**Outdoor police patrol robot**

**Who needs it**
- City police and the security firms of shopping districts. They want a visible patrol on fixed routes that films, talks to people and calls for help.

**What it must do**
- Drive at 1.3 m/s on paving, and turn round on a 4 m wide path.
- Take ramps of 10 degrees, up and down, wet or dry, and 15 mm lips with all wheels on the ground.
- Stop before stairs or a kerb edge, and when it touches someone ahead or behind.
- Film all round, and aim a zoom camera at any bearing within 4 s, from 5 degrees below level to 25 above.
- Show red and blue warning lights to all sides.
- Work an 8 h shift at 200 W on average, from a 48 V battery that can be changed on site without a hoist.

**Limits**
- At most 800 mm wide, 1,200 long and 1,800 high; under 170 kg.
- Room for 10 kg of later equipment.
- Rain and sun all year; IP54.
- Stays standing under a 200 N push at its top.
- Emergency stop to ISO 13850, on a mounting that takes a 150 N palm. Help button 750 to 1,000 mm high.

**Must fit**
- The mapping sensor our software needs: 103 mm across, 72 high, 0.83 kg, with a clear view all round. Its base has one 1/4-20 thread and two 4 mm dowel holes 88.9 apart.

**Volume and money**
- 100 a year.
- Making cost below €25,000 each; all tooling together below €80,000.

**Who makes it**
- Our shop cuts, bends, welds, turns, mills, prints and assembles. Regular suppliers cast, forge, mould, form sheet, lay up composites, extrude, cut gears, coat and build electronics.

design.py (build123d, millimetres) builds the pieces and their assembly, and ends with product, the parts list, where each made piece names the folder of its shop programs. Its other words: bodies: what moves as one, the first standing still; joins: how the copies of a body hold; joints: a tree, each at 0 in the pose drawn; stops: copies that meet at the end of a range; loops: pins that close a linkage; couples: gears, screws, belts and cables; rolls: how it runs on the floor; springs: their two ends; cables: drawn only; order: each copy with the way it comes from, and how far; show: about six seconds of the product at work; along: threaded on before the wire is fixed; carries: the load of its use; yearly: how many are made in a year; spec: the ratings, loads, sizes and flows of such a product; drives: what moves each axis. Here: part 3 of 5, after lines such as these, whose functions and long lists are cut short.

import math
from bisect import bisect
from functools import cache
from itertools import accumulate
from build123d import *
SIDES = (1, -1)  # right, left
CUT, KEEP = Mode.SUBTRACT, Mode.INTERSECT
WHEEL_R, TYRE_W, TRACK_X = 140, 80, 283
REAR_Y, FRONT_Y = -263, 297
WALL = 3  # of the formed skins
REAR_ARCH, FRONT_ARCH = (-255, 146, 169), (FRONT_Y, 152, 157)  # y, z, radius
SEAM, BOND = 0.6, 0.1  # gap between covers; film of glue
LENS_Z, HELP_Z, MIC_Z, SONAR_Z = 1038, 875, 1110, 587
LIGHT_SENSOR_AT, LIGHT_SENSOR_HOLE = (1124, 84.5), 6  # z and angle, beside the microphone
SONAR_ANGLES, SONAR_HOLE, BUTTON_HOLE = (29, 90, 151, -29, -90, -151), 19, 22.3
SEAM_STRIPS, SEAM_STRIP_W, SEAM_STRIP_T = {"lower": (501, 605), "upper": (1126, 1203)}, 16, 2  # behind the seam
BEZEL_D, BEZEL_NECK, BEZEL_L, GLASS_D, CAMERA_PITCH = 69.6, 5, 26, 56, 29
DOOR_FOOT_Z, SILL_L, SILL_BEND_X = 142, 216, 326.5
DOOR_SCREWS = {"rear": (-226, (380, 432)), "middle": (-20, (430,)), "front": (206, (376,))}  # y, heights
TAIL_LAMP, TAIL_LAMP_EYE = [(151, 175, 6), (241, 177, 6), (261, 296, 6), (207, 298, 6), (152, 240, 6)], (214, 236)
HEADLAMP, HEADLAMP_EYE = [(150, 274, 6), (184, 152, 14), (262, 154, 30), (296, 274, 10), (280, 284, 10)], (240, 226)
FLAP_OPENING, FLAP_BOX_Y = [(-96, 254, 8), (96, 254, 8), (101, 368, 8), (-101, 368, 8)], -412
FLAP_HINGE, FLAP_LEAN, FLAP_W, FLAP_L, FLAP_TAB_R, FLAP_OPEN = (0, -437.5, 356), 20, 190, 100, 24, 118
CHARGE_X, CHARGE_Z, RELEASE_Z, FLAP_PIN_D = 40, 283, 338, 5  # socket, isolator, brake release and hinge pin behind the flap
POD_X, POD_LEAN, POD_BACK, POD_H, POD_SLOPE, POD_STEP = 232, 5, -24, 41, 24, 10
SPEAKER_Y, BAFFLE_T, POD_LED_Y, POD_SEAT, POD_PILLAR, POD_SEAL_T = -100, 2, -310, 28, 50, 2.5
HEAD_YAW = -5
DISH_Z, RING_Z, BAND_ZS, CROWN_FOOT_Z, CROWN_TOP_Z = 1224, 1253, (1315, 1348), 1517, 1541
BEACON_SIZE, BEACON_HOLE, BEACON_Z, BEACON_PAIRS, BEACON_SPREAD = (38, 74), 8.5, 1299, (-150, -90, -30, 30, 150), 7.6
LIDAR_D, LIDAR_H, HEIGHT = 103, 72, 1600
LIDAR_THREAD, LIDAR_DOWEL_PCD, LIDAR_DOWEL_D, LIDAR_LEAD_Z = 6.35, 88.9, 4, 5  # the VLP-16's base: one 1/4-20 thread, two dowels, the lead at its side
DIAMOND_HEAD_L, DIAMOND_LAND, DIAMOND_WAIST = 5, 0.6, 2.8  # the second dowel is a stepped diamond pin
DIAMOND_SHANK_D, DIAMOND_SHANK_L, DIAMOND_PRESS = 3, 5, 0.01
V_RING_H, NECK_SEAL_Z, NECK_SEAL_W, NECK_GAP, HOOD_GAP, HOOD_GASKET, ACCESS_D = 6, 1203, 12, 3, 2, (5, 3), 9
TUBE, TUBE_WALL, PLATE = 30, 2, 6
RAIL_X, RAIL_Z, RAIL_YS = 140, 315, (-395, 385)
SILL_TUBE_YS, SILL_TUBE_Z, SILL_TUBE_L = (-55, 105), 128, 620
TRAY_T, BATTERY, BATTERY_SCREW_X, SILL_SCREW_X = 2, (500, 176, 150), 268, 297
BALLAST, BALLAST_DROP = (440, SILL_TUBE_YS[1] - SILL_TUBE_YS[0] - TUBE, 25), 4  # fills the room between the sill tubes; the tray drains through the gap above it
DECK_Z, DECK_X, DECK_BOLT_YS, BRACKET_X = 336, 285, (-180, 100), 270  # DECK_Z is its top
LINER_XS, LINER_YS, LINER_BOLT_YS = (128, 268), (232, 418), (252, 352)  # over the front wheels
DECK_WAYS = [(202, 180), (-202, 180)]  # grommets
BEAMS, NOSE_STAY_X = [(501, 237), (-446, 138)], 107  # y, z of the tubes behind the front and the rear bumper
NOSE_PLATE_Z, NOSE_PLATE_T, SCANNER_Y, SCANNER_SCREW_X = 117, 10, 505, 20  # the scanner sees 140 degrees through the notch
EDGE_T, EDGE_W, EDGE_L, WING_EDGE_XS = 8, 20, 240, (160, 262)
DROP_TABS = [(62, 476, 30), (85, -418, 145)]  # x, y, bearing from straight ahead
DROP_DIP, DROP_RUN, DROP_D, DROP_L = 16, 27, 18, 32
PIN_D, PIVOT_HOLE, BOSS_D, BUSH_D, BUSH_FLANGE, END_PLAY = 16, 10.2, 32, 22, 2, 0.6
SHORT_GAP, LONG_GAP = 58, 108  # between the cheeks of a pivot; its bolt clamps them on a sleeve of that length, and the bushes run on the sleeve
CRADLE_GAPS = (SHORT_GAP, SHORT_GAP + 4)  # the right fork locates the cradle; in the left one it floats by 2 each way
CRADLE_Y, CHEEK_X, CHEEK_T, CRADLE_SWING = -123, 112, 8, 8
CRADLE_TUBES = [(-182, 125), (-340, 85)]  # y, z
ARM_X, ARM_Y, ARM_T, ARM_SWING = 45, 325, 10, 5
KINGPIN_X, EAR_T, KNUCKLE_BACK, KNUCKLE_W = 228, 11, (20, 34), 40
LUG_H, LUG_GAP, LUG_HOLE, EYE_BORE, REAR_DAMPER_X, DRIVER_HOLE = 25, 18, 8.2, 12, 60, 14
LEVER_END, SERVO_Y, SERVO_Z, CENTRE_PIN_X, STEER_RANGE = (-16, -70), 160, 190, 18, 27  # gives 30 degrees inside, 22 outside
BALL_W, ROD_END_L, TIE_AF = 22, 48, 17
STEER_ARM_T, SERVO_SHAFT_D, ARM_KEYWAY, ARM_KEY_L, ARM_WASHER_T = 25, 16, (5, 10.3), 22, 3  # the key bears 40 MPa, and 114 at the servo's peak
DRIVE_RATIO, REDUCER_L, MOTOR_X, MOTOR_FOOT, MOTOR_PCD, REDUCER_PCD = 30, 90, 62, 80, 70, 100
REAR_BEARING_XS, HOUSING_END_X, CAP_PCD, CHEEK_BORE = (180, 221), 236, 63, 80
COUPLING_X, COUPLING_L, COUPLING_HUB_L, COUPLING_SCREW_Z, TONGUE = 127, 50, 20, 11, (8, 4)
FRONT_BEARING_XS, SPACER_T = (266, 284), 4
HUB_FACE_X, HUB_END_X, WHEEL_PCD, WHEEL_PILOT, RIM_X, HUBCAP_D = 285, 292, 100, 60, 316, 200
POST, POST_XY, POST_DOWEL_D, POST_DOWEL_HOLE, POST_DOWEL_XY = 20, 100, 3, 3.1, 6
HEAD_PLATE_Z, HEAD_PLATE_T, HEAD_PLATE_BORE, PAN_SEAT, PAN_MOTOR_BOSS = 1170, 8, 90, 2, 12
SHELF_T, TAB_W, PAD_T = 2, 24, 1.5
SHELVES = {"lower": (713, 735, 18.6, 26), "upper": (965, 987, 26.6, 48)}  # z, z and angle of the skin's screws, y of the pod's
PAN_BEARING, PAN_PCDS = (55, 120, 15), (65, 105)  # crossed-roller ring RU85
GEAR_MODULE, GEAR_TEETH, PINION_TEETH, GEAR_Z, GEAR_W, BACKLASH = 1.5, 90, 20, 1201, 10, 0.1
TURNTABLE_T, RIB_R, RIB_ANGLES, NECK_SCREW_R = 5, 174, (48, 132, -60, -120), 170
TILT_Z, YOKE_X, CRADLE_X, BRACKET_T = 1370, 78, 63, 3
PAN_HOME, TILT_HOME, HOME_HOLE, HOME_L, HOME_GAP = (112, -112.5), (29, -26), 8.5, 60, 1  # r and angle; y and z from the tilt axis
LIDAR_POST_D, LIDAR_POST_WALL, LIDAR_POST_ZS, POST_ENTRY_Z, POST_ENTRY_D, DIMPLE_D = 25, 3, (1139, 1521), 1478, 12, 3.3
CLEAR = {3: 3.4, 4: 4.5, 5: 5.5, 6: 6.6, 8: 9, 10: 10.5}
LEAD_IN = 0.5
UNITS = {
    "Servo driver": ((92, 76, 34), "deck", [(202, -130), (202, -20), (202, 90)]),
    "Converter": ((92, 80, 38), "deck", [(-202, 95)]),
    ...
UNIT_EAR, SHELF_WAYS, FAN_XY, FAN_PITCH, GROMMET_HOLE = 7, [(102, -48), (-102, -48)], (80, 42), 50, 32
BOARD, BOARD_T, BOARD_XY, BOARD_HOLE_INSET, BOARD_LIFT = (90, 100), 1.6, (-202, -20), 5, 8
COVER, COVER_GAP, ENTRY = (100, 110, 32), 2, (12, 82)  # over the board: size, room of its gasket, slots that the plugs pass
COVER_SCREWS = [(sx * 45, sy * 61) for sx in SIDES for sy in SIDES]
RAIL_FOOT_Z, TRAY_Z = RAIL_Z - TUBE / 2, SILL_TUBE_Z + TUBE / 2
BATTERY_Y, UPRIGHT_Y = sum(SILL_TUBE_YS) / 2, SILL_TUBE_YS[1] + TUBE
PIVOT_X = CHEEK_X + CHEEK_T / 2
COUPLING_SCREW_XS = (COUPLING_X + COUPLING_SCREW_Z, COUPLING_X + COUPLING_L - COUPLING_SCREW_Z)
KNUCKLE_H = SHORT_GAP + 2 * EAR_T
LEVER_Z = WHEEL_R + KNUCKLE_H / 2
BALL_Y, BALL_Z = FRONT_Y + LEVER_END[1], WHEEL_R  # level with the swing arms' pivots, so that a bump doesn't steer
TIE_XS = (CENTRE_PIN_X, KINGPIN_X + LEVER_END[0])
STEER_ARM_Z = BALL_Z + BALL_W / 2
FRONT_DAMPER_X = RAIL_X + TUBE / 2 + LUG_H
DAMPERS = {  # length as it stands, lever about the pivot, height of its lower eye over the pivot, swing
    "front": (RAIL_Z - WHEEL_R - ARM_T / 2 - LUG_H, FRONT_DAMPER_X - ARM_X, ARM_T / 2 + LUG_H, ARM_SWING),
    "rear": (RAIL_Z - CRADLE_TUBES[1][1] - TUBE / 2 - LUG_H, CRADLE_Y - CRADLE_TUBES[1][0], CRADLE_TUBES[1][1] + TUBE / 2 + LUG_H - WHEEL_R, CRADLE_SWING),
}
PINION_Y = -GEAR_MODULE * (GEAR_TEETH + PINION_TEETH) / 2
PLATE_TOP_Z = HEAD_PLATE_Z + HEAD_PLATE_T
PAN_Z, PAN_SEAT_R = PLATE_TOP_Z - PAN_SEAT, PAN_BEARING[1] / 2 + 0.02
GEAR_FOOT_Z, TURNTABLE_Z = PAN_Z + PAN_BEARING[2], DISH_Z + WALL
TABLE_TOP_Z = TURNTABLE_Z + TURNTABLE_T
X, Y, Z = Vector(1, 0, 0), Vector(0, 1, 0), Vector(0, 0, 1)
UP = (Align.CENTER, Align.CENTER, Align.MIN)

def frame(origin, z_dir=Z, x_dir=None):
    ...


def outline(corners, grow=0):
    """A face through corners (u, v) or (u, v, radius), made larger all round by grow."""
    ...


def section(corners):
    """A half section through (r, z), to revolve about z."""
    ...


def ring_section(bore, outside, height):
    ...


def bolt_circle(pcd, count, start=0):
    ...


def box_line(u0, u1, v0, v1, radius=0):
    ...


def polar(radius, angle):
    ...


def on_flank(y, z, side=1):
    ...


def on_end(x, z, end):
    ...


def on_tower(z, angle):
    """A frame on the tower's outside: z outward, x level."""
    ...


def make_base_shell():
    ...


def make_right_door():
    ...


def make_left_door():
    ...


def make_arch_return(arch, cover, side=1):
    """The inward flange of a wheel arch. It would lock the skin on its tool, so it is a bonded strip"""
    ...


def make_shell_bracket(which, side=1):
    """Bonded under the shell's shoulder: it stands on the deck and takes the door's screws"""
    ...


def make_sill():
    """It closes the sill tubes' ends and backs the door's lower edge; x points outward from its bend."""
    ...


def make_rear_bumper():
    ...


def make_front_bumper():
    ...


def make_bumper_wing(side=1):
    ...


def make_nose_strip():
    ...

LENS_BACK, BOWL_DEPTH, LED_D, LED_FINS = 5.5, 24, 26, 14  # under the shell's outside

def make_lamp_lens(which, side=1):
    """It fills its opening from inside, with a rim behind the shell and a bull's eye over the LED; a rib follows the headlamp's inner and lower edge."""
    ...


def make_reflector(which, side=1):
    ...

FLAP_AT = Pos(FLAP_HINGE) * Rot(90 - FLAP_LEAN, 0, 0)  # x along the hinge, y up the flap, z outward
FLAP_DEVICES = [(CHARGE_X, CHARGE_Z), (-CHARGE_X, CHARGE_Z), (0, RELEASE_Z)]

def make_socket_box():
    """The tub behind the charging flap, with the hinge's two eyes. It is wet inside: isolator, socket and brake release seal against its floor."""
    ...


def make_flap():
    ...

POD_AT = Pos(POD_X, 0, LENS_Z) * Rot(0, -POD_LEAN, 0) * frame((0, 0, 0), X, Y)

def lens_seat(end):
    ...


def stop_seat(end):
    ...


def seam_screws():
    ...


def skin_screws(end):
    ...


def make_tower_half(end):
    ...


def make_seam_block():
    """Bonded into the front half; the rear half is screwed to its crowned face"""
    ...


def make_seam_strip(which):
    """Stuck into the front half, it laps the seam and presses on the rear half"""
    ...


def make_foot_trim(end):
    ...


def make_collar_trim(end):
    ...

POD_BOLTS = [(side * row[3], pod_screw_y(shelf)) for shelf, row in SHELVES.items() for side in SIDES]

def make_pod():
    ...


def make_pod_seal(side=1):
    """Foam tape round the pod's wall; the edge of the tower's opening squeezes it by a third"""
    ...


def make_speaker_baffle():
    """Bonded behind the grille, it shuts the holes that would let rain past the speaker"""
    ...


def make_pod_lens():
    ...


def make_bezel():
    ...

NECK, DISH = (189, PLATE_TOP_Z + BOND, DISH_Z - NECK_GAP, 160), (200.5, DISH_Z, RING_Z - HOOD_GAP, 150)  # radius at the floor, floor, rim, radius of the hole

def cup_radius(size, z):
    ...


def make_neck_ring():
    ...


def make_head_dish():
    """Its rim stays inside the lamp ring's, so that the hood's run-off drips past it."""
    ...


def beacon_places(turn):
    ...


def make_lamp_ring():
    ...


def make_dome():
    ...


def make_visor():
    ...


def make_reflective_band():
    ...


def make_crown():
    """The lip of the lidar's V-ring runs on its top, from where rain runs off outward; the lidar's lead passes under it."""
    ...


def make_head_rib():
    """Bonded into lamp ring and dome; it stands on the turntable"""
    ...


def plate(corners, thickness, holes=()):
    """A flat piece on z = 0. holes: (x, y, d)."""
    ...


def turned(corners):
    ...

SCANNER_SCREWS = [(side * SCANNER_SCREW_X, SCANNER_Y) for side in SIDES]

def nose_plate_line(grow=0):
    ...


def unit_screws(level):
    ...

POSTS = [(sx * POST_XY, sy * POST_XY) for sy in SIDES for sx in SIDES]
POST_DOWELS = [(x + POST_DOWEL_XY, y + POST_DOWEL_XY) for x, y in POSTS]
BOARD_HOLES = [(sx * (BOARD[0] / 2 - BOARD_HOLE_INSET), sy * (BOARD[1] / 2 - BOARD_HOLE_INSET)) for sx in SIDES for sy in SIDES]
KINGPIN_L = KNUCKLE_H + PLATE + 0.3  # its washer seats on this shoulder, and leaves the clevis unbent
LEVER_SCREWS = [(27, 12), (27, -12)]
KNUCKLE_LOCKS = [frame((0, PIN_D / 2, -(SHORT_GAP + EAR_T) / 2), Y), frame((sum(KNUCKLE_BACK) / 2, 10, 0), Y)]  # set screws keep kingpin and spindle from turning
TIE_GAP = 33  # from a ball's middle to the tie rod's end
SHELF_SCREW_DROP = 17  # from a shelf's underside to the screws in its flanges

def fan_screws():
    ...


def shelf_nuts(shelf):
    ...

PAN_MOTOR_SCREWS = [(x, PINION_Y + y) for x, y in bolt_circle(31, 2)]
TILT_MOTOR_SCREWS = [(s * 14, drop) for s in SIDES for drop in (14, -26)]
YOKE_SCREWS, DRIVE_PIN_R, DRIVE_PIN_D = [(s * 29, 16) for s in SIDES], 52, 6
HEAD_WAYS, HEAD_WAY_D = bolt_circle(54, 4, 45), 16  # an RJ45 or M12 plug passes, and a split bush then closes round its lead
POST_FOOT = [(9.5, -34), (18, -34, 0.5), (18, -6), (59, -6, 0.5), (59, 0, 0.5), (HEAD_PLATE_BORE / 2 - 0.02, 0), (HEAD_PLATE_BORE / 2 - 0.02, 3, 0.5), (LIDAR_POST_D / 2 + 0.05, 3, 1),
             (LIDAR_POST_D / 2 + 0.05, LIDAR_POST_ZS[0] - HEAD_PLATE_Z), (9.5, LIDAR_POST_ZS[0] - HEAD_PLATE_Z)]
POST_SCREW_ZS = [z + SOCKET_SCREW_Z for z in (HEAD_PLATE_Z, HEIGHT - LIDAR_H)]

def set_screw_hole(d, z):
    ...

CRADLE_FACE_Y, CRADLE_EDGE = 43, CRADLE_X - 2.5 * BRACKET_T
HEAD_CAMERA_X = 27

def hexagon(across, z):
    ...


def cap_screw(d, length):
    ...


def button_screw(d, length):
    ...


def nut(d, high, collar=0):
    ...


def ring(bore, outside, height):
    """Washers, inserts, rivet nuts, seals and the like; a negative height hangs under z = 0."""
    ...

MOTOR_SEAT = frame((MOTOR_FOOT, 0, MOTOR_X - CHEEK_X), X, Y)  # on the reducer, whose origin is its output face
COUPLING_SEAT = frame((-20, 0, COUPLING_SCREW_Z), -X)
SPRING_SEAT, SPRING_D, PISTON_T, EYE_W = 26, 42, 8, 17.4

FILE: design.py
@cache
def make_rod_end():
    with BuildPart() as eye:
        Cylinder(14, 10.5)
        with Locations(frame((11, 0, 0), X)):
            Cylinder(10 / 2, ROD_END_L - 11, align=UP)
        Sphere(9.6, mode=CUT)
    return eye.part


@cache
def make_rod_ball():
    with BuildPart() as ball:
        Sphere(9.5)
        Cylinder(6.5, BALL_W)
        Hole(10.05 / 2)
    return ball.part


@cache
def make_battery():
    length, width, height = BATTERY
    with BuildPart() as pack:
        Box(length, width, height, align=UP)
        fillet(pack.edges().filter_by(Axis.X), 5)
        with BuildSketch():
            RectangleRounded(2 * BATTERY_SCREW_X + 20, width, 5)
            Rectangle(length - 20, width, mode=CUT)
        extrude(amount=TRAY_T, both=True)
        with GridLocations(2 * BATTERY_SCREW_X, SILL_TUBE_YS[1] - SILL_TUBE_YS[0], 2, 2):
            Hole(CLEAR[6] / 2)
        with Locations((length / 2 + 9, 0, 90)):
            Box(18, 36, 40)
    return pack.part


@cache
def make_unit(name):
    width, depth, height = UNITS[name][0]
    with BuildPart() as unit:
        Box(width - 12, depth, height, align=UP)
        fillet(unit.edges().filter_by(Axis.Z), 3)
        Box(width - 20, depth + 4 * UNIT_EAR - 2, 3, align=UP)
        with Locations((0, 0, 12)):
            Box(width, depth - 14, 14)
        with Locations((0, 0, height)), GridLocations(0, 9, 1, int(depth / 9) - 2):
            Box(width, 4, 6, mode=CUT)
        with GridLocations(0, depth + 2 * UNIT_EAR, 1, 2):
            Hole(CLEAR[4] / 2)
        if name == "Router":
            with Locations((0, 0, height - 4)), GridLocations(32, depth - 16, 2, 2):
                Cylinder(4, 90, align=UP)
    return unit.part


@cache
def make_fan():
    with BuildPart() as fan:
        extrude(outline(box_line(-30, 30, -30, 30, 4)), amount=15)
        Hole(28)
        Cylinder(12, 15, align=UP)
        with Locations((0, 0, 7.5)), PolarLocations(20, 7):
            Box(18, 12, 1, rotation=(35, 0, 0))
        with Locations((0, 0, 0.6), (0, 0, 14.4)), GridLocations(7, 0, 7, 1):  # finger guards
            Box(1.5, 58, 1.2)
        with GridLocations(FAN_PITCH, FAN_PITCH, 2, 2):
            Hole(CLEAR[4] / 2)
    return fan.part


@cache
def make_pillar(d, across, length):
    with BuildPart() as spacer:
        extrude(hexagon(across, 0), amount=length)
        Cylinder(d / 2, 2 * (d + 2))
        with Locations((0, 0, length)):
            Hole(d / 2, 2 * d)
    return spacer.part


@cache
def make_sonar():
    return turned([(0, -18), (8, -18), (8, -8), (SONAR_HOLE / 2 - BOND, -7), (SONAR_HOLE / 2 - BOND, 0), (11.5, 0), (11.5, 2, 1), (8, 2), (8, 1), (7, 1), (7, 2), (0, 2)])


@cache
def make_drop_sensor():
    """Its threaded nose looks along z, out of the tab."""
    return turned([(0, -DROP_L), (11, -DROP_L, 1), (11, -BRACKET_T), (DROP_D / 2, -BRACKET_T), (DROP_D / 2, 7, 0.5), (0, 7)])


def make_light_sensor():
    shank = LIGHT_SENSOR_HOLE / 2 - 0.05
    return turned([(0, -12), (shank, -12, 0.5), (shank, 0), (4.5, 0), (4.5, 1, 0.5), (0, 1)])


@cache
def make_safety_edge():
    """A rubber profile round two contact strips; its back lies on z = 0."""
    with BuildPart() as edge:
        extrude(Plane.YZ * outline([(-EDGE_W / 2, 0), (EDGE_W / 2, 0), (EDGE_W / 2, EDGE_T, 5), (-EDGE_W / 2, EDGE_T, 5)]), amount=EDGE_L / 2, both=True)
    return edge.part


@cache
def make_wing_edge():
    """The same in a slim profile, stuck along the nose plate's edge; about the plate's middle plane."""
    with BuildPart() as edge:
        with BuildSketch():
            add(nose_plate_line(EDGE_T))
            add(nose_plate_line(), mode=CUT)
            add(outline(box_line(*WING_EDGE_XS, SCANNER_Y, 560)), mode=KEEP)
        extrude(amount=NOSE_PLATE_T / 2, both=True)
    return edge.part


def make_scanner():
    with BuildPart() as scanner:
        extrude(outline(box_line(-30, 30, -30, 30, 6)), amount=46)
        revolve(section([(0, 46), (28, 46), (25, 82, 2), (0, 82)]))
        with GridLocations(2 * SCANNER_SCREW_X, 0, 2, 1):
            Hole(4 / 2, 8)
    return scanner.part


@cache
def make_panel_device(head, high, back):
    """A button, knob or socket for a 22.3 hole: its head's diameter and height, and its depth behind the panel. A rim stands round its face."""
    with BuildPart() as device:
        neck, r = min(high - 5, 5), head / 2
        revolve(Plane.XZ * outline([(0, -back), (10, -back), (10, -14), (11, -14), (11, 0), (14, 0), (14, neck), (r, neck), (r, high - 0.5, 3), (0.72 * r, high - 0.5), (0.68 * r, high - 1.5), (0, high)]))
    return device.part


@cache
def make_body_camera():
    """A 38 square board camera with an M12 lens."""
    with BuildPart() as camera:
        extrude(outline(box_line(-19, 19, -19, 19, 3)), amount=-3)
        revolve(section([(0, -18), (14, -18), (14, -3), (7, -3), (7, 9), (9.5, 9), (9.5, 17), (6, 17), (0, 18.5)]))
        with GridLocations(CAMERA_PITCH, CAMERA_PITCH, 2, 2):
            Hole(CLEAR[3] / 2)
    return camera.part


@cache
def make_speaker():
    return turned([(0, -26), (16, -26), (16, -15), (30, -3), (33, -3), (33, 0), (28, 0), (10, -10), (0, -7)])


@cache
def make_beacon():
    with BuildPart() as lamp:
        with BuildSketch(Plane.XY.offset(0.5)):
            RectangleRounded(*BEACON_SIZE, 8)
        extrude(amount=3)
        with BuildSketch(Plane.XY.offset(3.5)):
            RectangleRounded(BEACON_SIZE[0] - 14, BEACON_SIZE[1] - 14, 5)
        extrude(amount=3)
        chamfer(lamp.edges().group_by(Axis.Z)[-1], 2)
        with Locations((0, 0, 6.5)):
            with GridLocations(0, 4, 1, 8):  # prisms
                Box(17, 1.4, 1.4, rotation=(45, 0, 0))
            with GridLocations(0, BEACON_SIZE[1] - 30, 1, 2):  # the lens's two screws
                Cylinder(4, 4, mode=CUT)
                with Locations((0, 0, -2)):
                    Cone(3, 2.4, 1.6, align=UP)
                with PolarLocations(0, 2, angular_range=180):
                    Box(3.2, 0.8, 2.8, mode=CUT)
        revolve(section([(0, -12), (4, -12), (4, 0), (7, 0), (7, 1), (0, 1)]))
    return lamp.part


@cache
def make_lamp_led():
    """A potted module on a finned aluminium body."""
    with BuildPart() as module:
        Cylinder(LED_D / 2, 6, align=UP)
        with Locations((0, 0, -LED_FINS)):
            Cylinder(5, LED_FINS, align=UP)
            with PolarLocations(8.5, 12):
                Box(8, 1.2, LED_FINS, align=UP)
    return module.part


@cache
def make_pod_led():
    return plate(box_line(-8, 8, -35, 35, 1), 6)


def make_pan_ring(inner):
    bore, outside, high = PAN_BEARING
    with BuildPart() as race:
        revolve(section(ring_section(bore, 84, high) if inner else ring_section(84.2, outside, high)))
        with PolarLocations(PAN_PCDS[not inner] / 2, 8):
            Hole(5 / 2)
    return race.part


def make_pan_motor():
    with BuildPart() as motor:
        revolve(section([(0, -86), (17, -86, 2), (17, -32), (18.5, -32), (18.5, 0), (PAN_MOTOR_BOSS / 2 - 0.02, 0), (PAN_MOTOR_BOSS / 2 - 0.02, 5, 0.4), (4.05, 5), (4.05, -12), (0, -12)]))
        with PolarLocations(31 / 2, 2):
            Hole(3 / 2, 7)
    return motor.part


@cache
def make_motor_shaft(length):
    """8 across, with a flat toward +y for a set screw."""
    with BuildPart() as shaft:
        revolve(section([(0, -11.9), (3.99, -11.9), (3.99, length, 0.4), (0, length)]))
        with Locations((0, 4.5, 6)):
            Box(8, 2, length, align=UP, mode=CUT)
    return shaft.part


def make_tilt_motor():
    """Origin on its shaft, in its mounting face; x points up."""
    with BuildPart() as motor:
        extrude(outline(box_line(-38, 20, -20, 20, 4)), amount=-32)
        with Locations(frame((-38, 0, -16), -X)):
            Cylinder(15.5, 62, align=UP)
        Cylinder(5.9, 2.5, align=UP)
        Hole(8.1 / 2, 12)
        with Locations(*[(drop, s) for s, drop in TILT_MOTOR_SCREWS]):
            Hole(3 / 2, 7)
    return motor.part


def make_slip_ring():
    """The brush housing rides on its core alone: a pin on the turntable takes it round by a fork, which leaves it free along and across the axis."""
    with BuildPart() as housing:
        revolve(section([(29.1, 8), (42, 8), (42, 48, 1), (29.1, 48), (29.1, 43.05), (34.1, 43.05), (34.1, 12.95), (29.1, 12.95)]))
        with BuildSketch(Plane.XY.offset(8)):
            add(outline(box_line(-9, 9, 38, DRIVE_PIN_R + 8, 2)))
            with Locations((0, DRIVE_PIN_R + 5)):
                SlotOverall(20, DRIVE_PIN_D + 0.2, rotation=90, mode=CUT)
        extrude(amount=2)
    return housing.part


def make_slip_ring_core():
    bore = LIDAR_POST_D / 2 + 0.15
    with BuildPart() as core:
        revolve(section([(bore, 0), (29, 0), (29, 5), (34, 5), (34, 35), (29, 35), (29, 40), (19, 40), (19, 50), (bore, 50, 0.5)]))
        add(set_screw_hole(4, 45), mode=CUT)
    return core.part


def make_head_camera(width, length, lens):
    with BuildPart() as camera:
        extrude(outline(box_line(-width / 2, width / 2, -width / 2, width / 2, 4)), amount=length - 18)
        revolve(section([(0, 1), (lens / 2, 1), (lens / 2, length), (lens / 2 - 3, length), (lens / 2 - 4, length - 3), (0, length - 1)]))
        with GridLocations(0, 30, 1, 2):
            Hole(3 / 2, 7)
    return camera.part


def make_v_ring():
    """Stretched onto the lidar's base; its lip is bent back from a free height of 7.5."""
    r = LIDAR_D / 2
    return turned([(r - 1.2, 2.4), (r + 1, 1.8), (r + 3.5, -0.5), (r + 5, -0.5), (r + 2.4, 2.4), (r + 5, 2.4), (r + 4, V_RING_H), (r - 1.2, V_RING_H)])


def make_neck_seal():
    """Round the neck ring; the tower's upper edge sinks a third of the way into it."""
    foot, top = ((cup_radius(NECK, z), z) for z in (NECK_SEAL_Z, NECK_SEAL_Z + NECK_SEAL_W))
    return turned([foot, (foot[0] + NECK_SEAL_W, foot[1]), (top[0] + NECK_SEAL_W, top[1]), top])


def make_neck_wiper():
    """On the neck ring's rim; its flocked lip leans outward and sweeps the underside of the dish."""
    r = cup_radius(NECK, NECK[2])
    return turned([(r - WALL, 0), (r, 0), (r, 1.2), (r + 2.8, NECK_GAP + 0.4), (r + 1.4, NECK_GAP + 0.4), (r - 1.6, 1.2), (r - WALL, 1.2)])


def make_hood_gasket():
    """On the dish's rim; the hood, screwed down on its ribs, squeezes it by a third."""
    r, (width, thickness) = cup_radius(DISH, DISH[2]), HOOD_GASKET
    return turned(ring_section(2 * (r - width), 2 * r, thickness))


def make_lidar():
    r = LIDAR_D / 2
    with BuildPart() as puck:
        revolve(section([(0, 0), (r, 0), (r, 19), (r - 4, 19), (r - 4, 60), (r, 60), (r, LIDAR_H, 2), (0, LIDAR_H)]))
        with Locations(frame((0, -r, LIDAR_LEAD_Z), -Y)):
            Cylinder(4, 6)
        with Locations(frame((0, 0, 0), -Z, X)):
            Hole(LIDAR_THREAD / 2, 7.1)
            with PolarLocations(LIDAR_DOWEL_PCD / 2, 2):
                Hole(LIDAR_DOWEL_D / 2 + 0.02, 5.5)
    return puck.part


def make_diamond_pin():
    """Its head stands on the seat and bears on two lands across the line to the round dowel, so it sets only the lidar's heading."""
    r = LIDAR_DOWEL_D / 2
    flank = [(DIAMOND_LAND / 2, -r), (DIAMOND_WAIST / 2, 0), (DIAMOND_LAND / 2, r)]
    with BuildPart() as pin:
        Cylinder(r, DIAMOND_HEAD_L, align=UP)
        chamfer(pin.edges().sort_by(Axis.Z)[-1], LEAD_IN)
        extrude(outline([(side * x, side * y) for side in SIDES for x, y in flank]), amount=DIAMOND_HEAD_L, mode=KEEP)
        with BuildSketch():
            Circle((DIAMOND_SHANK_D + DIAMOND_PRESS) / 2)
        extrude(amount=-DIAMOND_SHANK_L)
        chamfer(pin.edges().sort_by(Axis.Z)[0], LEAD_IN)
    return pin.part


# ---------------------------------------------------------------- places; of each pair the right one comes first

OVER = Rot(180, 0, 0)
HEAD = Rot(0, 0, HEAD_YAW)
PINION_AT = Pos(0, PINION_Y, 0) * Rot(0, 0, -HEAD_YAW * GEAR_TEETH / PINION_TEETH)
PODS = [POD_AT, Rot(0, 0, 180) * POD_AT]
SHELF_TOPS = {shelf: row[0] + SHELF_T for shelf, row in SHELVES.items()}
LEVELS = {"deck": Pos(0, 0, DECK_Z), **{shelf: Pos(0, 0, z) for shelf, z in SHELF_TOPS.items()}, "head plate": Pos(0, 0, HEAD_PLATE_Z) * OVER, "turntable": HEAD * Pos(0, 0, TABLE_TOP_Z)}
SENSOR_TABS = [Pos(side * x, y, z) * Rot(0, 0, -side * bearing) for (x, y, bearing), z in zip(DROP_TABS, (BEAMS[0][1] - TUBE / 2 - BRACKET_T, BEAMS[1][1] + TUBE / 2)) for side in SIDES]
DROP_SENSORS = [at * Pos(0, 0, -1.5 * BRACKET_T) * Rot(90 - DROP_DIP, 0, 0) * Pos(0, -DROP_RUN, 1.5 * BRACKET_T) * OVER for at in SENSOR_TABS]


def axle(y, x=0):
    return [frame((side * x, y, WHEEL_R), X * side, Z) for side in SIDES]


def wheels(x):
    return axle(REAR_Y, x) + axle(FRONT_Y, x)


def on(places, z=0, spots=((0, 0),)):
    return [at * Pos(*spot, z) for at in places for spot in spots]


def under(places, z=0, spots=((0, 0),)):
    return [at * OVER for at in on(places, z, spots)]


def bushes(bosses, gap):
    return [at * turn * Pos(0, 0, (gap - END_PLAY) / 2 - BUSH_FLANGE) for at in bosses for turn in (Pos(), OVER)]


def lugs(eyes):
    return [at * Pos(0, 0, z) for at in eyes for z in (LUG_GAP / 2, -LUG_GAP / 2 - PLATE)]


def set_screw_at(at, z, radius):
    return at * frame((0, radius, z), Y)


HERE = [Pos()]
CRADLE_PIVOTS = axle(CRADLE_Y, PIVOT_X)
ARM_PIVOTS = [frame((side * ARM_X, ARM_Y, WHEEL_R), Y) for side in SIDES]
FORKS = list(zip(CRADLE_PIVOTS + ARM_PIVOTS, (*CRADLE_GAPS, LONG_GAP, LONG_GAP)))
COUPLINGS = [at * turn for at in axle(REAR_Y, COUPLING_X) for turn in (Pos(), Pos(0, 0, COUPLING_L) * OVER)]
KINGPINS = [Pos(side * KINGPIN_X, FRONT_Y, WHEEL_R) * Rot(0, 0, 90 - 90 * side) for side in SIDES]

UPPER_EYES = [frame((side * FRONT_DAMPER_X, FRONT_Y, RAIL_Z), Y, Z * side) for side in SIDES] + [frame((side * REAR_DAMPER_X, CRADLE_TUBES[1][0], RAIL_Z), X * side, -Z * side) for side in SIDES]
LOWER_EYES = [frame(at.position - Z * DAMPERS[which][0], Plane(at).z_dir, Z.cross(Plane(at).z_dir)) for at, which in zip(UPPER_EYES, ("front", "front", "rear", "rear"))]
DAMPER_TOPS, DAMPER_FEET = ([frame(at.position, way, Plane(at).z_dir) for at in eyes] for eyes, way in ((UPPER_EYES, -Z), (LOWER_EYES, Z)))
ROD_ENDS = [frame((side * x, BALL_Y, BALL_Z), Z, X * side * way) for side in SIDES for x, way in zip(TIE_XS, SIDES)]
MOTORS = [at * MOTOR_SEAT for at in axle(REAR_Y, CHEEK_X)]
SERVO = [Pos(0, SERVO_Y, SERVO_Z)]
DECK_BOLTS = [(side * RAIL_X, y) for side in SIDES for y in DECK_BOLT_YS]
BATTERY_BOLTS = [(side * BATTERY_SCREW_X, y) for y in SILL_TUBE_YS for side in SIDES]
LINER_BOLTS = [(side * RAIL_X, y) for side in SIDES for y in LINER_BOLT_YS]
SILL_BOLTS = [(side * SILL_SCREW_X, y) for y in SILL_TUBE_YS for side in SIDES]
BRACKET_BOLTS = [(side * BRACKET_X, y) for side in SIDES for y, _ in DOOR_SCREWS.values()]
DOOR_BOLTS = [on_flank(y, z, side) for side in SIDES for y, heights in DOOR_SCREWS.values() for z in heights]
SHELF_BOLTS = [frame((x, y, z - SHELF_SCREW_DROP), Y * y) for z, *_ in SHELVES.values() for x, y in POSTS]
SKIN_BOLTS = skin_screws(1) + skin_screws(-1)
BEZELS = [*on([lens_seat(end) for end in SIDES], BEZEL_NECK - WALL - 2 * BOND), *on(PODS, POD_SEAT + BEZEL_NECK)]
PANELS = [on_tower(HELP_Z, 90), stop_seat(-1), *[frame((x, FLAP_BOX_Y - WALL, z), -Y, X) for x, z in FLAP_DEVICES]]
BEACONS = [HEAD * at for turn in (-1, 1) for at in beacon_places(turn)]
RIBS = [HEAD * Rot(0, 0, a) for a in RIB_ANGLES]
YOKES = [HEAD * Pos(side * (YOKE_X + 2.5 * BRACKET_T), 0, TABLE_TOP_Z) * Rot(0, 0, -90 * side) for side in SIDES]
TILT_MOTOR = [HEAD * frame((YOKE_X + BRACKET_T, 0, TILT_Z), -X, Z)]
TRUNNIONS = [HEAD * frame((side * (CRADLE_X + 12), 0, TILT_Z), -X * side, Z * side) for side in SIDES]
HEAD_CAMERAS = [HEAD * frame((side * HEAD_CAMERA_X, CRADLE_FACE_Y, TILT_Z), Y, X) for side in SIDES]
LIDAR = [Pos(0, 0, HEIGHT - LIDAR_H)]
# Origin in the sensing face. One finds a screw head under the turntable, with the head straight ahead; the other the camera cradle's flank, 8 degrees down.
HOME_SENSORS = [Pos(*polar(*PAN_HOME), TURNTABLE_Z - 5 - HOME_GAP), HEAD * frame((-CRADLE_X - HOME_GAP, TILT_HOME[0], TILT_Z + TILT_HOME[1]), X, Y)]
HOME_WALLS = [(PLATE_TOP_Z - HOME_SENSORS[0].position.Z, HEAD_PLATE_T), (CRADLE_X + HOME_GAP - YOKE_X, BRACKET_T)]
BOARD_AT = [Pos(*BOARD_XY, DECK_Z)]

AT = {
    "Rail": [Pos(side * RAIL_X, sum(RAIL_YS) / 2, RAIL_Z) * Rot(0, 0, 90) for side in SIDES],
    "Cross tube": [Pos(0, y, z) for y, z in ((RAIL_YS[0] + TUBE / 2, RAIL_Z), (CRADLE_Y, RAIL_Z), *BEAMS)],
    "Nose plate": on(HERE, NOSE_PLATE_Z),
    "Nose stay": [frame((side * NOSE_STAY_X - PLATE / 2, 0, 0), X, Y) for side in SIDES],
    "Tail stay": [frame((side * (RAIL_X - (TUBE - PLATE) / 2) - PLATE / 2, 0, 0), X, Y) for side in SIDES],
    "Sensor tab": SENSOR_TABS,
    "Safety edge": [frame((0, y + end * TUBE / 2, z), Y * end, X) for (y, z), end in zip(BEAMS, SIDES)],
    "Wing edge": [Pos(0, 0, NOSE_PLATE_Z + NOSE_PLATE_T / 2) * Rot(0, 90 - 90 * side, 0) for side in SIDES],
    "Sill tube": [Pos(0, y, SILL_TUBE_Z) for y in SILL_TUBE_YS],
    "Upright": [Pos(side * RAIL_X, UPRIGHT_Y, (RAIL_FOOT_Z + SILL_TUBE_Z - TUBE / 2) / 2) * Rot(0, 90, 0) for side in SIDES],
    "Hanger": [frame((side * (PIVOT_X + way * (gap + PLATE) / 2) - PLATE / 2, CRADLE_Y, WHEEL_R), X, Y) for way in SIDES for side, gap in zip(SIDES, CRADLE_GAPS)],
    "Bulkhead": [frame((0, ARM_Y + y, WHEEL_R), -Y, X) for y in (-LONG_GAP / 2, LONG_GAP / 2 + PLATE)],
    "Gusset": [frame((side * (RAIL_X - (TUBE - PLATE) / 2) - PLATE / 2, ARM_Y, RAIL_FOOT_Z), X, Y) for side in SIDES],
    "Lug": lugs(UPPER_EYES + LOWER_EYES),
    "Servo plate": on(SERVO, -PLATE),
    "Battery tray": [Pos(0, BATTERY_Y, TRAY_Z)],
    "Ballast": [Pos(0, BATTERY_Y, TRAY_Z - BALLAST_DROP - BALLAST[2])],
    "Rivet nut M8": on(HERE, DECK_Z - PLATE, DECK_BOLTS),
    "Rivet nut M6": on(HERE, TRAY_Z, BATTERY_BOLTS) + on(HERE, DECK_Z - PLATE, LINER_BOLTS) + under(HERE, TRAY_Z - TUBE, SILL_BOLTS),
    "Wheel liner": on(HERE, DECK_Z - PLATE, [(side * sum(LINER_XS) / 2, 0) for side in SIDES]),
    "Liner screw": on(HERE, DECK_Z - PLATE + SHELF_T, LINER_BOLTS),
    "Battery": [Pos(0, BATTERY_Y, TRAY_Z + TRAY_T)],
    "Battery screw": on(HERE, TRAY_Z + 2 * TRAY_T, BATTERY_BOLTS),
    "Cheek": [frame((side * PIVOT_X - CHEEK_T / 2, REAR_Y, WHEEL_R), X, Y) for side in SIDES],
    "Cradle tube": [Pos(0, y, z) for y, z in CRADLE_TUBES],
    "Short boss": CRADLE_PIVOTS + KINGPINS,
    "Long boss": ARM_PIVOTS,
    "Pivot bush": bushes(CRADLE_PIVOTS + KINGPINS, SHORT_GAP) + bushes(ARM_PIVOTS, LONG_GAP),
    "Right cradle sleeve": CRADLE_PIVOTS[:1],
    "Left cradle sleeve": CRADLE_PIVOTS[1:],
    "Arm sleeve": ARM_PIVOTS,
    "Cradle pivot": [at * Pos(0, 0, gap / 2 + PLATE) for at, gap in FORKS[:2]],
    "Arm pivot": on(ARM_PIVOTS, LONG_GAP / 2 + PLATE),
    "Pivot washer": [at * Pos(0, 0, -gap / 2 - PLATE) * OVER for at, gap in FORKS],
    "Kingpin washer": under(KINGPINS, KNUCKLE_H / 2 + PLATE - KINGPIN_L),
    "Axle housing": axle(REAR_Y),
    "Housing screw": on(axle(REAR_Y), CHEEK_X + CHEEK_T + 10, bolt_circle(REDUCER_PCD, 4, 45)),
    "Stub shaft": axle(REAR_Y),
    "Rear bearing inner": [at * Pos(0, 0, x) for at in axle(REAR_Y) for x in REAR_BEARING_XS],
    "Shaft sleeve": [at * Pos(0, 0, x + 15) for at in axle(REAR_Y) for x in REAR_BEARING_XS],
    "Housing sleeve": axle(REAR_Y, REAR_BEARING_XS[0] + 15),
    "Seal cap": axle(REAR_Y, HOUSING_END_X),
    "Lip seal": axle(REAR_Y, HOUSING_END_X + 1),
    "Seal cap screw": on(axle(REAR_Y), HOUSING_END_X + 8, bolt_circle(CAP_PCD, 4)),
    "Hub key": axle(REAR_Y),
    "Coupling key": axle(REAR_Y),
    "Coupling": COUPLINGS,
    "Coupling slider": axle(REAR_Y, COUPLING_X + COUPLING_L / 2),
    "Coupling screw": [at * COUPLING_SEAT for at in COUPLINGS],
    "Housing plug": [at * frame((-37, 0, x), -X) for at in axle(REAR_Y) for x in COUPLING_SCREW_XS],
    "Rear hub": axle(REAR_Y),
    "Hub washer": axle(REAR_Y, HUB_END_X),
    "Hub nut": axle(REAR_Y, HUB_END_X + 6) + axle(FRONT_Y, FRONT_BEARING_XS[1] + 14 + SPACER_T),
    "Reducer": axle(REAR_Y, CHEEK_X),
    "Reducer output": axle(REAR_Y, CHEEK_X),
    "Reducer input": MOTORS,
    "Drive motor": MOTORS,
    "Drive rotor": MOTORS,
    "Motor screw": on(MOTORS, 8, bolt_circle(MOTOR_PCD, 4, 45)),
    "Swing arm": [Pos(side * KINGPIN_X, FRONT_Y, WHEEL_R - side * ARM_T / 2) * Rot(0, 90 - 90 * side, 0) for side in SIDES],
    "Knuckle": KINGPINS,
    "Knuckle set screw": on([at * lock for at in KINGPINS for lock in KNUCKLE_LOCKS], 10),
    "Kingpin": on(KINGPINS, KNUCKLE_H / 2 + PLATE),
    "Steering lever": [Pos(side * KINGPIN_X, FRONT_Y, LEVER_Z + PLATE * (side < 0)) * Rot(0, 90 - 90 * side, 0) for side in SIDES],
    "Lever screw": on(KINGPINS, KNUCKLE_H / 2 + PLATE, LEVER_SCREWS),
    "Spindle": axle(FRONT_Y),
    "Front hub": axle(FRONT_Y),
    "Front bearing inner": [at * Pos(0, 0, x) for at in axle(FRONT_Y) for x in FRONT_BEARING_XS],
    "Spindle spacer": [at * Pos(0, 0, FRONT_BEARING_XS[0] - SPACER_T + k * (14 + SPACER_T)) for at in axle(FRONT_Y) for k in range(2)],
    "Spindle washer": axle(FRONT_Y, FRONT_BEARING_XS[1] + 14),
    "Steering servo": SERVO,
    "Servo shaft": SERVO,
    "Servo screw": under(SERVO, -PLATE, bolt_circle(54, 4, 45)),
    "Steering arm": [Pos(0, SERVO_Y, STEER_ARM_Z)],
    "Arm washer": under(SERVO, STEER_ARM_Z - SERVO_Z),
    "Arm screw": under(SERVO, STEER_ARM_Z - ARM_WASHER_T - SERVO_Z),
    "Tie rod": [at * frame((TIE_GAP, 0, 0), X, Y) for at in ROD_ENDS[::2]],
    "Rod end": ROD_ENDS,
    "Rod end ball": ROD_ENDS,
    "Jam nut": [at * frame((TIE_GAP, 0, 0), -X, Y) for at in ROD_ENDS],
    "Inner tie bolt": under(ROD_ENDS[::2], -BALL_W / 2),
    "Tie spacer": on(ROD_ENDS[1::2], BALL_W / 2),
    "Outer tie bolt": on(ROD_ENDS[1::2], LEVER_Z + PLATE - BALL_Z),
    "Tie bolt nut": under(ROD_ENDS[1::2], -BALL_W / 2),
    "Front damper": DAMPER_TOPS[:2],
    "Front damper rod": DAMPER_FEET[:2],
    "Front spring": on(DAMPER_TOPS[:2], SPRING_SEAT),
    "Rear damper": DAMPER_TOPS[2:],
    "Rear damper rod": DAMPER_FEET[2:],
    "Rear spring": on(DAMPER_TOPS[2:], SPRING_SEAT),
    "Damper sleeve": UPPER_EYES + LOWER_EYES,
    "Damper bolt": on(UPPER_EYES + LOWER_EYES, LUG_GAP / 2 + PLATE),
    "Damper nut": under(UPPER_EYES + LOWER_EYES, -LUG_GAP / 2 - PLATE),
    "Rim": wheels(TRACK_X),
    "Tyre": wheels(TRACK_X),
    "Wheel screw": on(wheels(HUB_FACE_X), 5, bolt_circle(WHEEL_PCD, 4, 45)),
    "Hubcap": wheels(RIM_X),
    "Scanner": [Pos(0, SCANNER_Y, NOSE_PLATE_Z + NOSE_PLATE_T)],
    "Scanner screw": under(HERE, NOSE_PLATE_Z, SCANNER_SCREWS),
    "Drop sensor": DROP_SENSORS,
    "Drop sensor nut": DROP_SENSORS,
    "Deck": on(HERE, DECK_Z - PLATE),
    "Deck screw": on(HERE, DECK_Z, DECK_BOLTS),
    "Deck grommet": on(HERE, DECK_Z - PLATE, DECK_WAYS),
    "Mast post": on(HERE, DECK_Z, POSTS),
    "Post dowel": on(HERE, DECK_Z - 4, POST_DOWELS),
    "Post screw": under(HERE, DECK_Z - PLATE, POSTS) + on(HERE, PLATE_TOP_Z, POSTS),
    **{name: on([LEVELS[level]], 0, spots) for name, (_, level, spots) in UNITS.items()},
    "Unit screw": [at for level, floor in LEVELS.items() for at in on([floor], 3, unit_screws(level))],
    "Control board": on(BOARD_AT, BOARD_LIFT),
    "Board spacer": on(BOARD_AT, 0, BOARD_HOLES),
    "Board screw": on(BOARD_AT, BOARD_LIFT + BOARD_T, BOARD_HOLES),
    "Cover gasket": BOARD_AT,
    "Board cover": BOARD_AT,
    "Inner cable entry": on(BOARD_AT, COVER[2]),
    "Outer cable entry": on(BOARD_AT, COVER[2]),
    "Cover screw": on(BOARD_AT, 7, COVER_SCREWS),
    "Lower shelf": on(HERE, SHELVES["lower"][0]),
    "Upper shelf": on(HERE, SHELVES["upper"][0]),
    "Shelf screw": on(SHELF_BOLTS, POST / 2),
    "Shelf grommet": [at for z, *_ in SHELVES.values() for at in on(HERE, z, SHELF_WAYS)],
    "Clinch nut M4": [at for shelf, row in SHELVES.items() for at in under(HERE, row[0], shelf_nuts(shelf))],
    "Clinch nut M5": under(SHELF_BOLTS, -POST / 2 - SHELF_T) + under(SKIN_BOLTS, -WALL - PAD_T - SHELF_T),
    "Skin pad": on(SKIN_BOLTS, -WALL - PAD_T),
    "Fan": on(HERE, SHELF_TOPS["upper"], [(side * FAN_XY[0], FAN_XY[1]) for side in SIDES]),
    "Fan screw": on(HERE, SHELF_TOPS["upper"] + 15, fan_screws()),
    "Bracket insert": under(HERE, DECK_Z, BRACKET_BOLTS) + on(DOOR_BOLTS, -WALL - 2 * BOND),
    "Bracket screw": under(HERE, DECK_Z - PLATE, BRACKET_BOLTS),
    "Door washer": DOOR_BOLTS,
    "Door screw": on(DOOR_BOLTS, 0.8),  # squeezes its washer by a fifth
    "Sill": [Pos(side * SILL_BEND_X, BATTERY_Y, TRAY_Z - TUBE - BRACKET_T) * Rot(0, 0, 90 - 90 * side) for side in SIDES],
    "Sill screw": under(HERE, TRAY_Z - TUBE - BRACKET_T, SILL_BOLTS),
    "Tail LED": on([on_end(side * TAIL_LAMP_EYE[0], TAIL_LAMP_EYE[1], -1) for side in SIDES], -BOWL_DEPTH),
    "Headlamp LED": on([on_end(side * HEADLAMP_EYE[0], HEADLAMP_EYE[1], 1) for side in SIDES], -BOWL_DEPTH),
    "Flap": [FLAP_AT],
    "Flap pin": [FLAP_AT * frame((-100, 0, 0), X)],
    "Flap magnet": [FLAP_AT * Pos(0, 8 - FLAP_L, z) for z in (0.5, 2)],
    "Help button": PANELS[:1],
    "Stop button": [PANELS[1], stop_seat(1)],
    "Isolator": PANELS[2:3],
    "Charging socket": PANELS[3:4],
    "Brake release": PANELS[4:],
    "Panel nut": under(PANELS[:1], -WALL - 0.3) + under([*PANELS[1:], stop_seat(1)], -WALL),
    "Skin screw": SKIN_BOLTS + seam_screws(),
    "Seam block": on(seam_screws(), -WALL - 2 * BOND),
    "Seam insert": on(seam_screws(), -WALL - 0.3),
    **{f"{which.capitalize()} seam strip": [Pos(), Rot(0, 0, 180)] for which in SEAM_STRIPS},
    "Sonar": [on_tower(SONAR_Z, a) * Pos(0, 0, BOND) for a in SONAR_ANGLES],
    "Microphone": under([on_tower(MIC_Z, 90)], -WALL - 0.25),
    "Light sensor": on([on_tower(*LIGHT_SENSOR_AT)], BOND),
    "Pod": PODS,
    "Pod lens": on(PODS, POD_H - 5),
    "Pod LED": on(PODS, POD_H - 11, [(0, POD_LED_Y)]),
    "Speaker baffle": on(PODS, POD_H - WALL - BAFFLE_T),
    "Speaker": on(PODS, POD_H - WALL - BAFFLE_T, [(0, SPEAKER_Y)]),
    "Pod insert": under(PODS, POD_BACK + POD_PILLAR, POD_BOLTS),
    "Pod pillar": under(PODS, POD_BACK + POD_PILLAR, POD_BOLTS),
    "Pod screw": under(PODS, POD_BACK - SHELF_T, POD_BOLTS),
    "Bezel": BEZELS,
    "Lens glass": on(BEZELS, -6),
    "Body camera": on(BEZELS, -BEZEL_L),
    "Body camera screw": under(BEZELS, -BEZEL_L - 3, [(sx * CAMERA_PITCH / 2, sy * CAMERA_PITCH / 2) for sx in SIDES for sy in SIDES]),
    "Head plate": on(HERE, HEAD_PLATE_Z),
    "Neck screw": on(HERE, NECK[1] + WALL, bolt_circle(2 * NECK_SCREW_R, 4)),
    "Neck wiper": on(HERE, NECK[2]),
    "Hood gasket": on([HEAD], DISH[2]),
    "Home sensor": HOME_SENSORS,
    "Home sensor nut": [place for at, (z, wall) in zip(HOME_SENSORS, HOME_WALLS) for place in on([at], z) + under([at], z - wall)],
    "Home flag": under([HEAD], TURNTABLE_Z, [polar(*PAN_HOME)]),
    "Pan motor": [Pos(0, PINION_Y, HEAD_PLATE_Z)],
    "Pan motor shaft": on([PINION_AT], HEAD_PLATE_Z),
    "Pan motor screw": on(HERE, PLATE_TOP_Z, PAN_MOTOR_SCREWS),
    "Pinion": on([PINION_AT], GEAR_Z),
    "Pinion set screw": [set_screw_at(PINION_AT, GEAR_Z - 7, 9.5)],
    "Pan bearing outer": on(HERE, PAN_Z),
    "Pan bearing inner": on([HEAD], PAN_Z),
    "Pan bearing screw": under(HERE, HEAD_PLATE_Z - 6, bolt_circle(PAN_PCDS[1], 8)),
    "Pan gear": on([HEAD], GEAR_Z),
    "Turntable": on([HEAD], TURNTABLE_Z),
    "Gear screw": on([HEAD], TABLE_TOP_Z, bolt_circle(PAN_PCDS[0], 4, 45)),
    "Slip ring": on([HEAD], TABLE_TOP_Z),
    "Slip ring core": on(HERE, TABLE_TOP_Z + 8),
    "Core set screw": [set_screw_at(Pos(), TABLE_TOP_Z + 8 + 45, LIDAR_POST_D / 2 + 6)],
    "Post bush": under(HERE, HEAD_PLATE_Z + POST_FOOT[0][1]),
    "Cable bush": under(HERE, HEAD_PLATE_Z - 6, HEAD_WAYS),
    "Drive pin": on([HEAD], TURNTABLE_Z, [(0, DRIVE_PIN_R)]),
    "Yoke": YOKES,
    "Yoke screw": on(YOKES, BRACKET_T, YOKE_SCREWS),
    "Tilt motor": TILT_MOTOR,
    "Tilt motor shaft": TILT_MOTOR,
    "Tilt motor screw": on(TILT_MOTOR, BRACKET_T, [(drop, s) for s, drop in TILT_MOTOR_SCREWS]),
    "Tilt bush": [HEAD * frame((-YOKE_X, 0, TILT_Z), X)],
    "Tilt pin": under(TRUNNIONS[1:], 12),
    "Trunnion": TRUNNIONS,
    "Trunnion screw": on(TRUNNIONS, 12 + BRACKET_T, bolt_circle(20, 2)),
    "Trunnion set screw": [set_screw_at(at, 6, radius) for at, radius in zip(TRUNNIONS, (13.5, 14))],
    "Camera cradle": [HEAD * frame((0, CRADLE_FACE_Y, TILT_Z), -Y, X)],
    "Zoom camera": HEAD_CAMERAS[:1],
    "Wide camera": HEAD_CAMERAS[1:],
    "Head camera screw": under(HEAD_CAMERAS, -BRACKET_T, bolt_circle(30, 2, 90)),
    **{name: [HEAD] for name in ("Head dish", "Lamp ring", "Dome", "Visor", "Reflective band")},
    "Crown": on([HEAD], CROWN_FOOT_Z),
    "Head rib": RIBS,
    "Rib insert": under(RIBS, TABLE_TOP_Z, [(RIB_R, 0)]),
    "Rib screw": under(RIBS, DISH_Z, [(RIB_R, 0)]),
    "Red beacon": BEACONS[:5],
    "Blue beacon": BEACONS[5:],
    "Beacon nut": under(BEACONS, -WALL - 0.15),
    "Post foot": on(HERE, HEAD_PLATE_Z),
    "Lidar post": on(HERE, LIDAR_POST_ZS[0]),
    "Lidar seat": LIDAR,
    "Post set screw": [set_screw_at(Pos(), z, LIDAR_POST_D / 2 + 7) for z in POST_SCREW_ZS],
    "Lidar": LIDAR,
    "V-ring": on(HERE, CROWN_TOP_Z),
    "Lidar window": on(LIDAR, 19),
    "Lidar dowel": on(LIDAR, -6, bolt_circle(LIDAR_DOWEL_PCD, 2)[:1]),
    "Diamond pin": on(LIDAR, 0, bolt_circle(LIDAR_DOWEL_PCD, 2)[1:]),
    "Lidar washer": under(HERE, LIDAR_POST_ZS[1]),
    "Lidar screw": under(HERE, LIDAR_POST_ZS[1] - 3),
}
AT["Pivot nut"], AT["Kingpin nut"] = on(AT["Pivot washer"], 2), on(AT["Kingpin washer"], 6)
AT["Rear bearing outer"], AT["Front bearing outer"] = AT["Rear bearing inner"], AT["Front bearing inner"]

if __name__ == "__main__":
    assembly = Compound(children=[
        Location() * make_base_shell(),  # Base shell-1
        Location() * make_right_door(),  # Right door-1
        Location() * make_left_door(),  # Left door-1
        Location() * make_arch_return(REAR_ARCH, "shell"),  # Right rear shell return-1
        Location() * make_arch_return(FRONT_ARCH, "shell"),  # Right front shell return-1
        Location() * make_arch_return(REAR_ARCH, "shell", -1),  # Left rear shell return-1
        Location() * make_arch_return(FRONT_ARCH, "shell", -1),  # Left front shell return-1
        Location() * make_arch_return(REAR_ARCH, "door"),  # Right rear door return-1
        Location() * make_arch_return(FRONT_ARCH, "door"),  # Right front door return-1
        Location() * make_arch_return(REAR_ARCH, "door", -1),  # Left rear door return-1
        Location() * make_arch_return(FRONT_ARCH, "door", -1),  # Left front door return-1
        Location() * make_shell_bracket("rear"),  # Right rear bracket-1
        Location() * make_shell_bracket("middle"),  # Right middle bracket-1
        Location() * make_shell_bracket("front"),  # Right front bracket-1
        Location() * make_shell_bracket("rear", -1),  # Left rear bracket-1
        Location() * make_shell_bracket("middle", -1),  # Left middle bracket-1
        Location() * make_shell_bracket("front", -1),  # Left front bracket-1
        *[at * ring(6, 7, -8) for at in AT["Bracket insert"]],  # Bracket insert
        *[at * cap_screw(6, 16) for at in AT["Bracket screw"]],  # Bracket screw
        *[at * ring(6.2, 14, 1) for at in AT["Door washer"]],  # Door washer
        *[at * button_screw(6, 12) for at in AT["Door screw"]],  # Door screw
        *[at * make_sill() for at in AT["Sill"]],  # Sill
        *[at * button_screw(6, 16) for at in AT["Sill screw"]],  # Sill screw
        Location() * make_rear_bumper(),  # Rear bumper-1
        Location() * make_front_bumper(),  # Front bumper-1
        Location() * make_bumper_wing(),  # Right bumper wing-1
        Location() * make_bumper_wing(-1),  # Left bumper wing-1
        Location() * make_nose_strip(),  # Nose strip-1
        Location() * make_lamp_lens("tail"),  # Right tail lens-1
        Location() * make_lamp_lens("tail", -1),  # Left tail lens-1
        Location() * make_reflector("tail"),  # Right tail reflector-1
        Location() * make_reflector("tail", -1),  # Left tail reflector-1
        *[at * make_lamp_led() for at in AT["Tail LED"]],  # Tail LED
        Location() * make_lamp_lens("head"),  # Right headlamp lens-1
        Location() * make_lamp_lens("head", -1),  # Left headlamp lens-1
        Location() * make_reflector("head"),  # Right headlamp reflector-1
        Location() * make_reflector("head", -1),  # Left headlamp reflector-1
        *[at * make_lamp_led() for at in AT["Headlamp LED"]],  # Headlamp LED
        Location() * make_socket_box(),  # Socket box-1
        *[at * make_flap() for at in AT["Flap"]],  # Flap
        *[at * ring(0, FLAP_PIN_D, 200) for at in AT["Flap pin"]],  # Flap pin
        *[at * ring(0, 10, 1.5) for at in AT["Flap magnet"]],  # Flap magnet
        *[at * make_panel_device(32, 16, 18) for at in AT["Isolator"]],  # Isolator
        *[at * make_panel_device(32, 9, 18) for at in AT["Charging socket"]],  # Charging socket
        *[at * make_panel_device(30, 14, 18) for at in AT["Brake release"]],  # Brake release
        *[at * nut(22, 5) for at in AT["Panel nut"]],  # Panel nut
        Location() * make_tower_half(1),  # Tower front-1
        Location() * make_tower_half(-1),  # Tower rear-1
        *[at * button_screw(5, 12) for at in AT["Skin screw"]],  # Skin screw
        *[at * ring(5.5, 16, PAD_T) for at in AT["Skin pad"]],  # Skin pad
        *[at * make_seam_block() for at in AT["Seam block"]],  # Seam block
        *[at * ring(5, 6, -7) for at in AT["Seam insert"]],  # Seam insert
        *[at * make_seam_strip("lower") for at in AT["Lower seam strip"]],  # Lower seam strip
        *[at * make_seam_strip("upper") for at in AT["Upper seam strip"]],  # Upper seam strip
        Location() * make_foot_trim(1),  # Front foot trim-1
        Location() * make_foot_trim(-1),  # Rear foot trim-1
        Location() * make_collar_trim(1),  # Front collar trim-1
        Location() * make_collar_trim(-1),  # Rear collar trim-1
        *[at * make_panel_device(64, 20, 45) for at in AT["Stop button"]],  # Stop button
        *[at * make_panel_device(92, 8, 40) for at in AT["Help button"]],  # Help button
        *[at * make_sonar() for at in AT["Sonar"]],  # Sonar
        *[at * ring(0, 28, 8) for at in AT["Microphone"]],  # Microphone
        *[at * make_light_sensor() for at in AT["Light sensor"]],  # Light sensor
        *[at * make_pod() for at in AT["Pod"]],  # Pod
        Location() * make_pod_seal(),  # Right pod seal-1
        Location() * make_pod_seal(-1),  # Left pod seal-1
        *[at * make_pod_lens() for at in AT["Pod lens"]],  # Pod lens
        *[at * make_pod_led() for at in AT["Pod LED"]],  # Pod LED
        *[at * make_speaker_baffle() for at in AT["Speaker baffle"]],  # Speaker baffle
        *[at * make_speaker() for at in AT["Speaker"]],  # Speaker
        *[at * ring(4, 5, -6) for at in AT["Pod insert"]],  # Pod insert
        *[at * make_pillar(4, 7, POD_PILLAR) for at in AT["Pod pillar"]],  # Pod pillar
        *[at * cap_screw(4, 8) for at in AT["Pod screw"]],  # Pod screw
        *[at * make_bezel() for at in AT["Bezel"]],  # Bezel
        *[at * ring(0, GLASS_D, 2) for at in AT["Lens glass"]],  # Lens glass
        *[at * make_body_camera() for at in AT["Body camera"]],  # Body camera
        *[at * cap_screw(3, 8) for at in AT["Body camera screw"]],  # Body camera screw
        Location() * make_neck_ring(),  # Neck ring-1
        Location() * make_neck_seal(),  # Neck seal-1
        *[at * make_neck_wiper() for at in AT["Neck wiper"]],  # Neck wiper
        *[at * button_screw(4, 10) for at in AT["Neck screw"]],  # Neck screw
        *[at * make_head_dish() for at in AT["Head dish"]],  # Head dish
        *[at * make_hood_gasket() for at in AT["Hood gasket"]],  # Hood gasket
        *[at * make_lamp_ring() for at in AT["Lamp ring"]],  # Lamp ring
        *[at * make_dome() for at in AT["Dome"]],  # Dome
        *[at * make_visor() for at in AT["Visor"]],  # Visor
        *[at * make_crown() for at in AT["Crown"]],  # Crown
        *[at * make_reflective_band() for at in AT["Reflective band"]],  # Reflective band
        *[at * make_head_rib() for at in AT["Head rib"]],  # Head rib
        *[at * ring(4, 5, -6) for at in AT["Rib insert"]],  # Rib insert
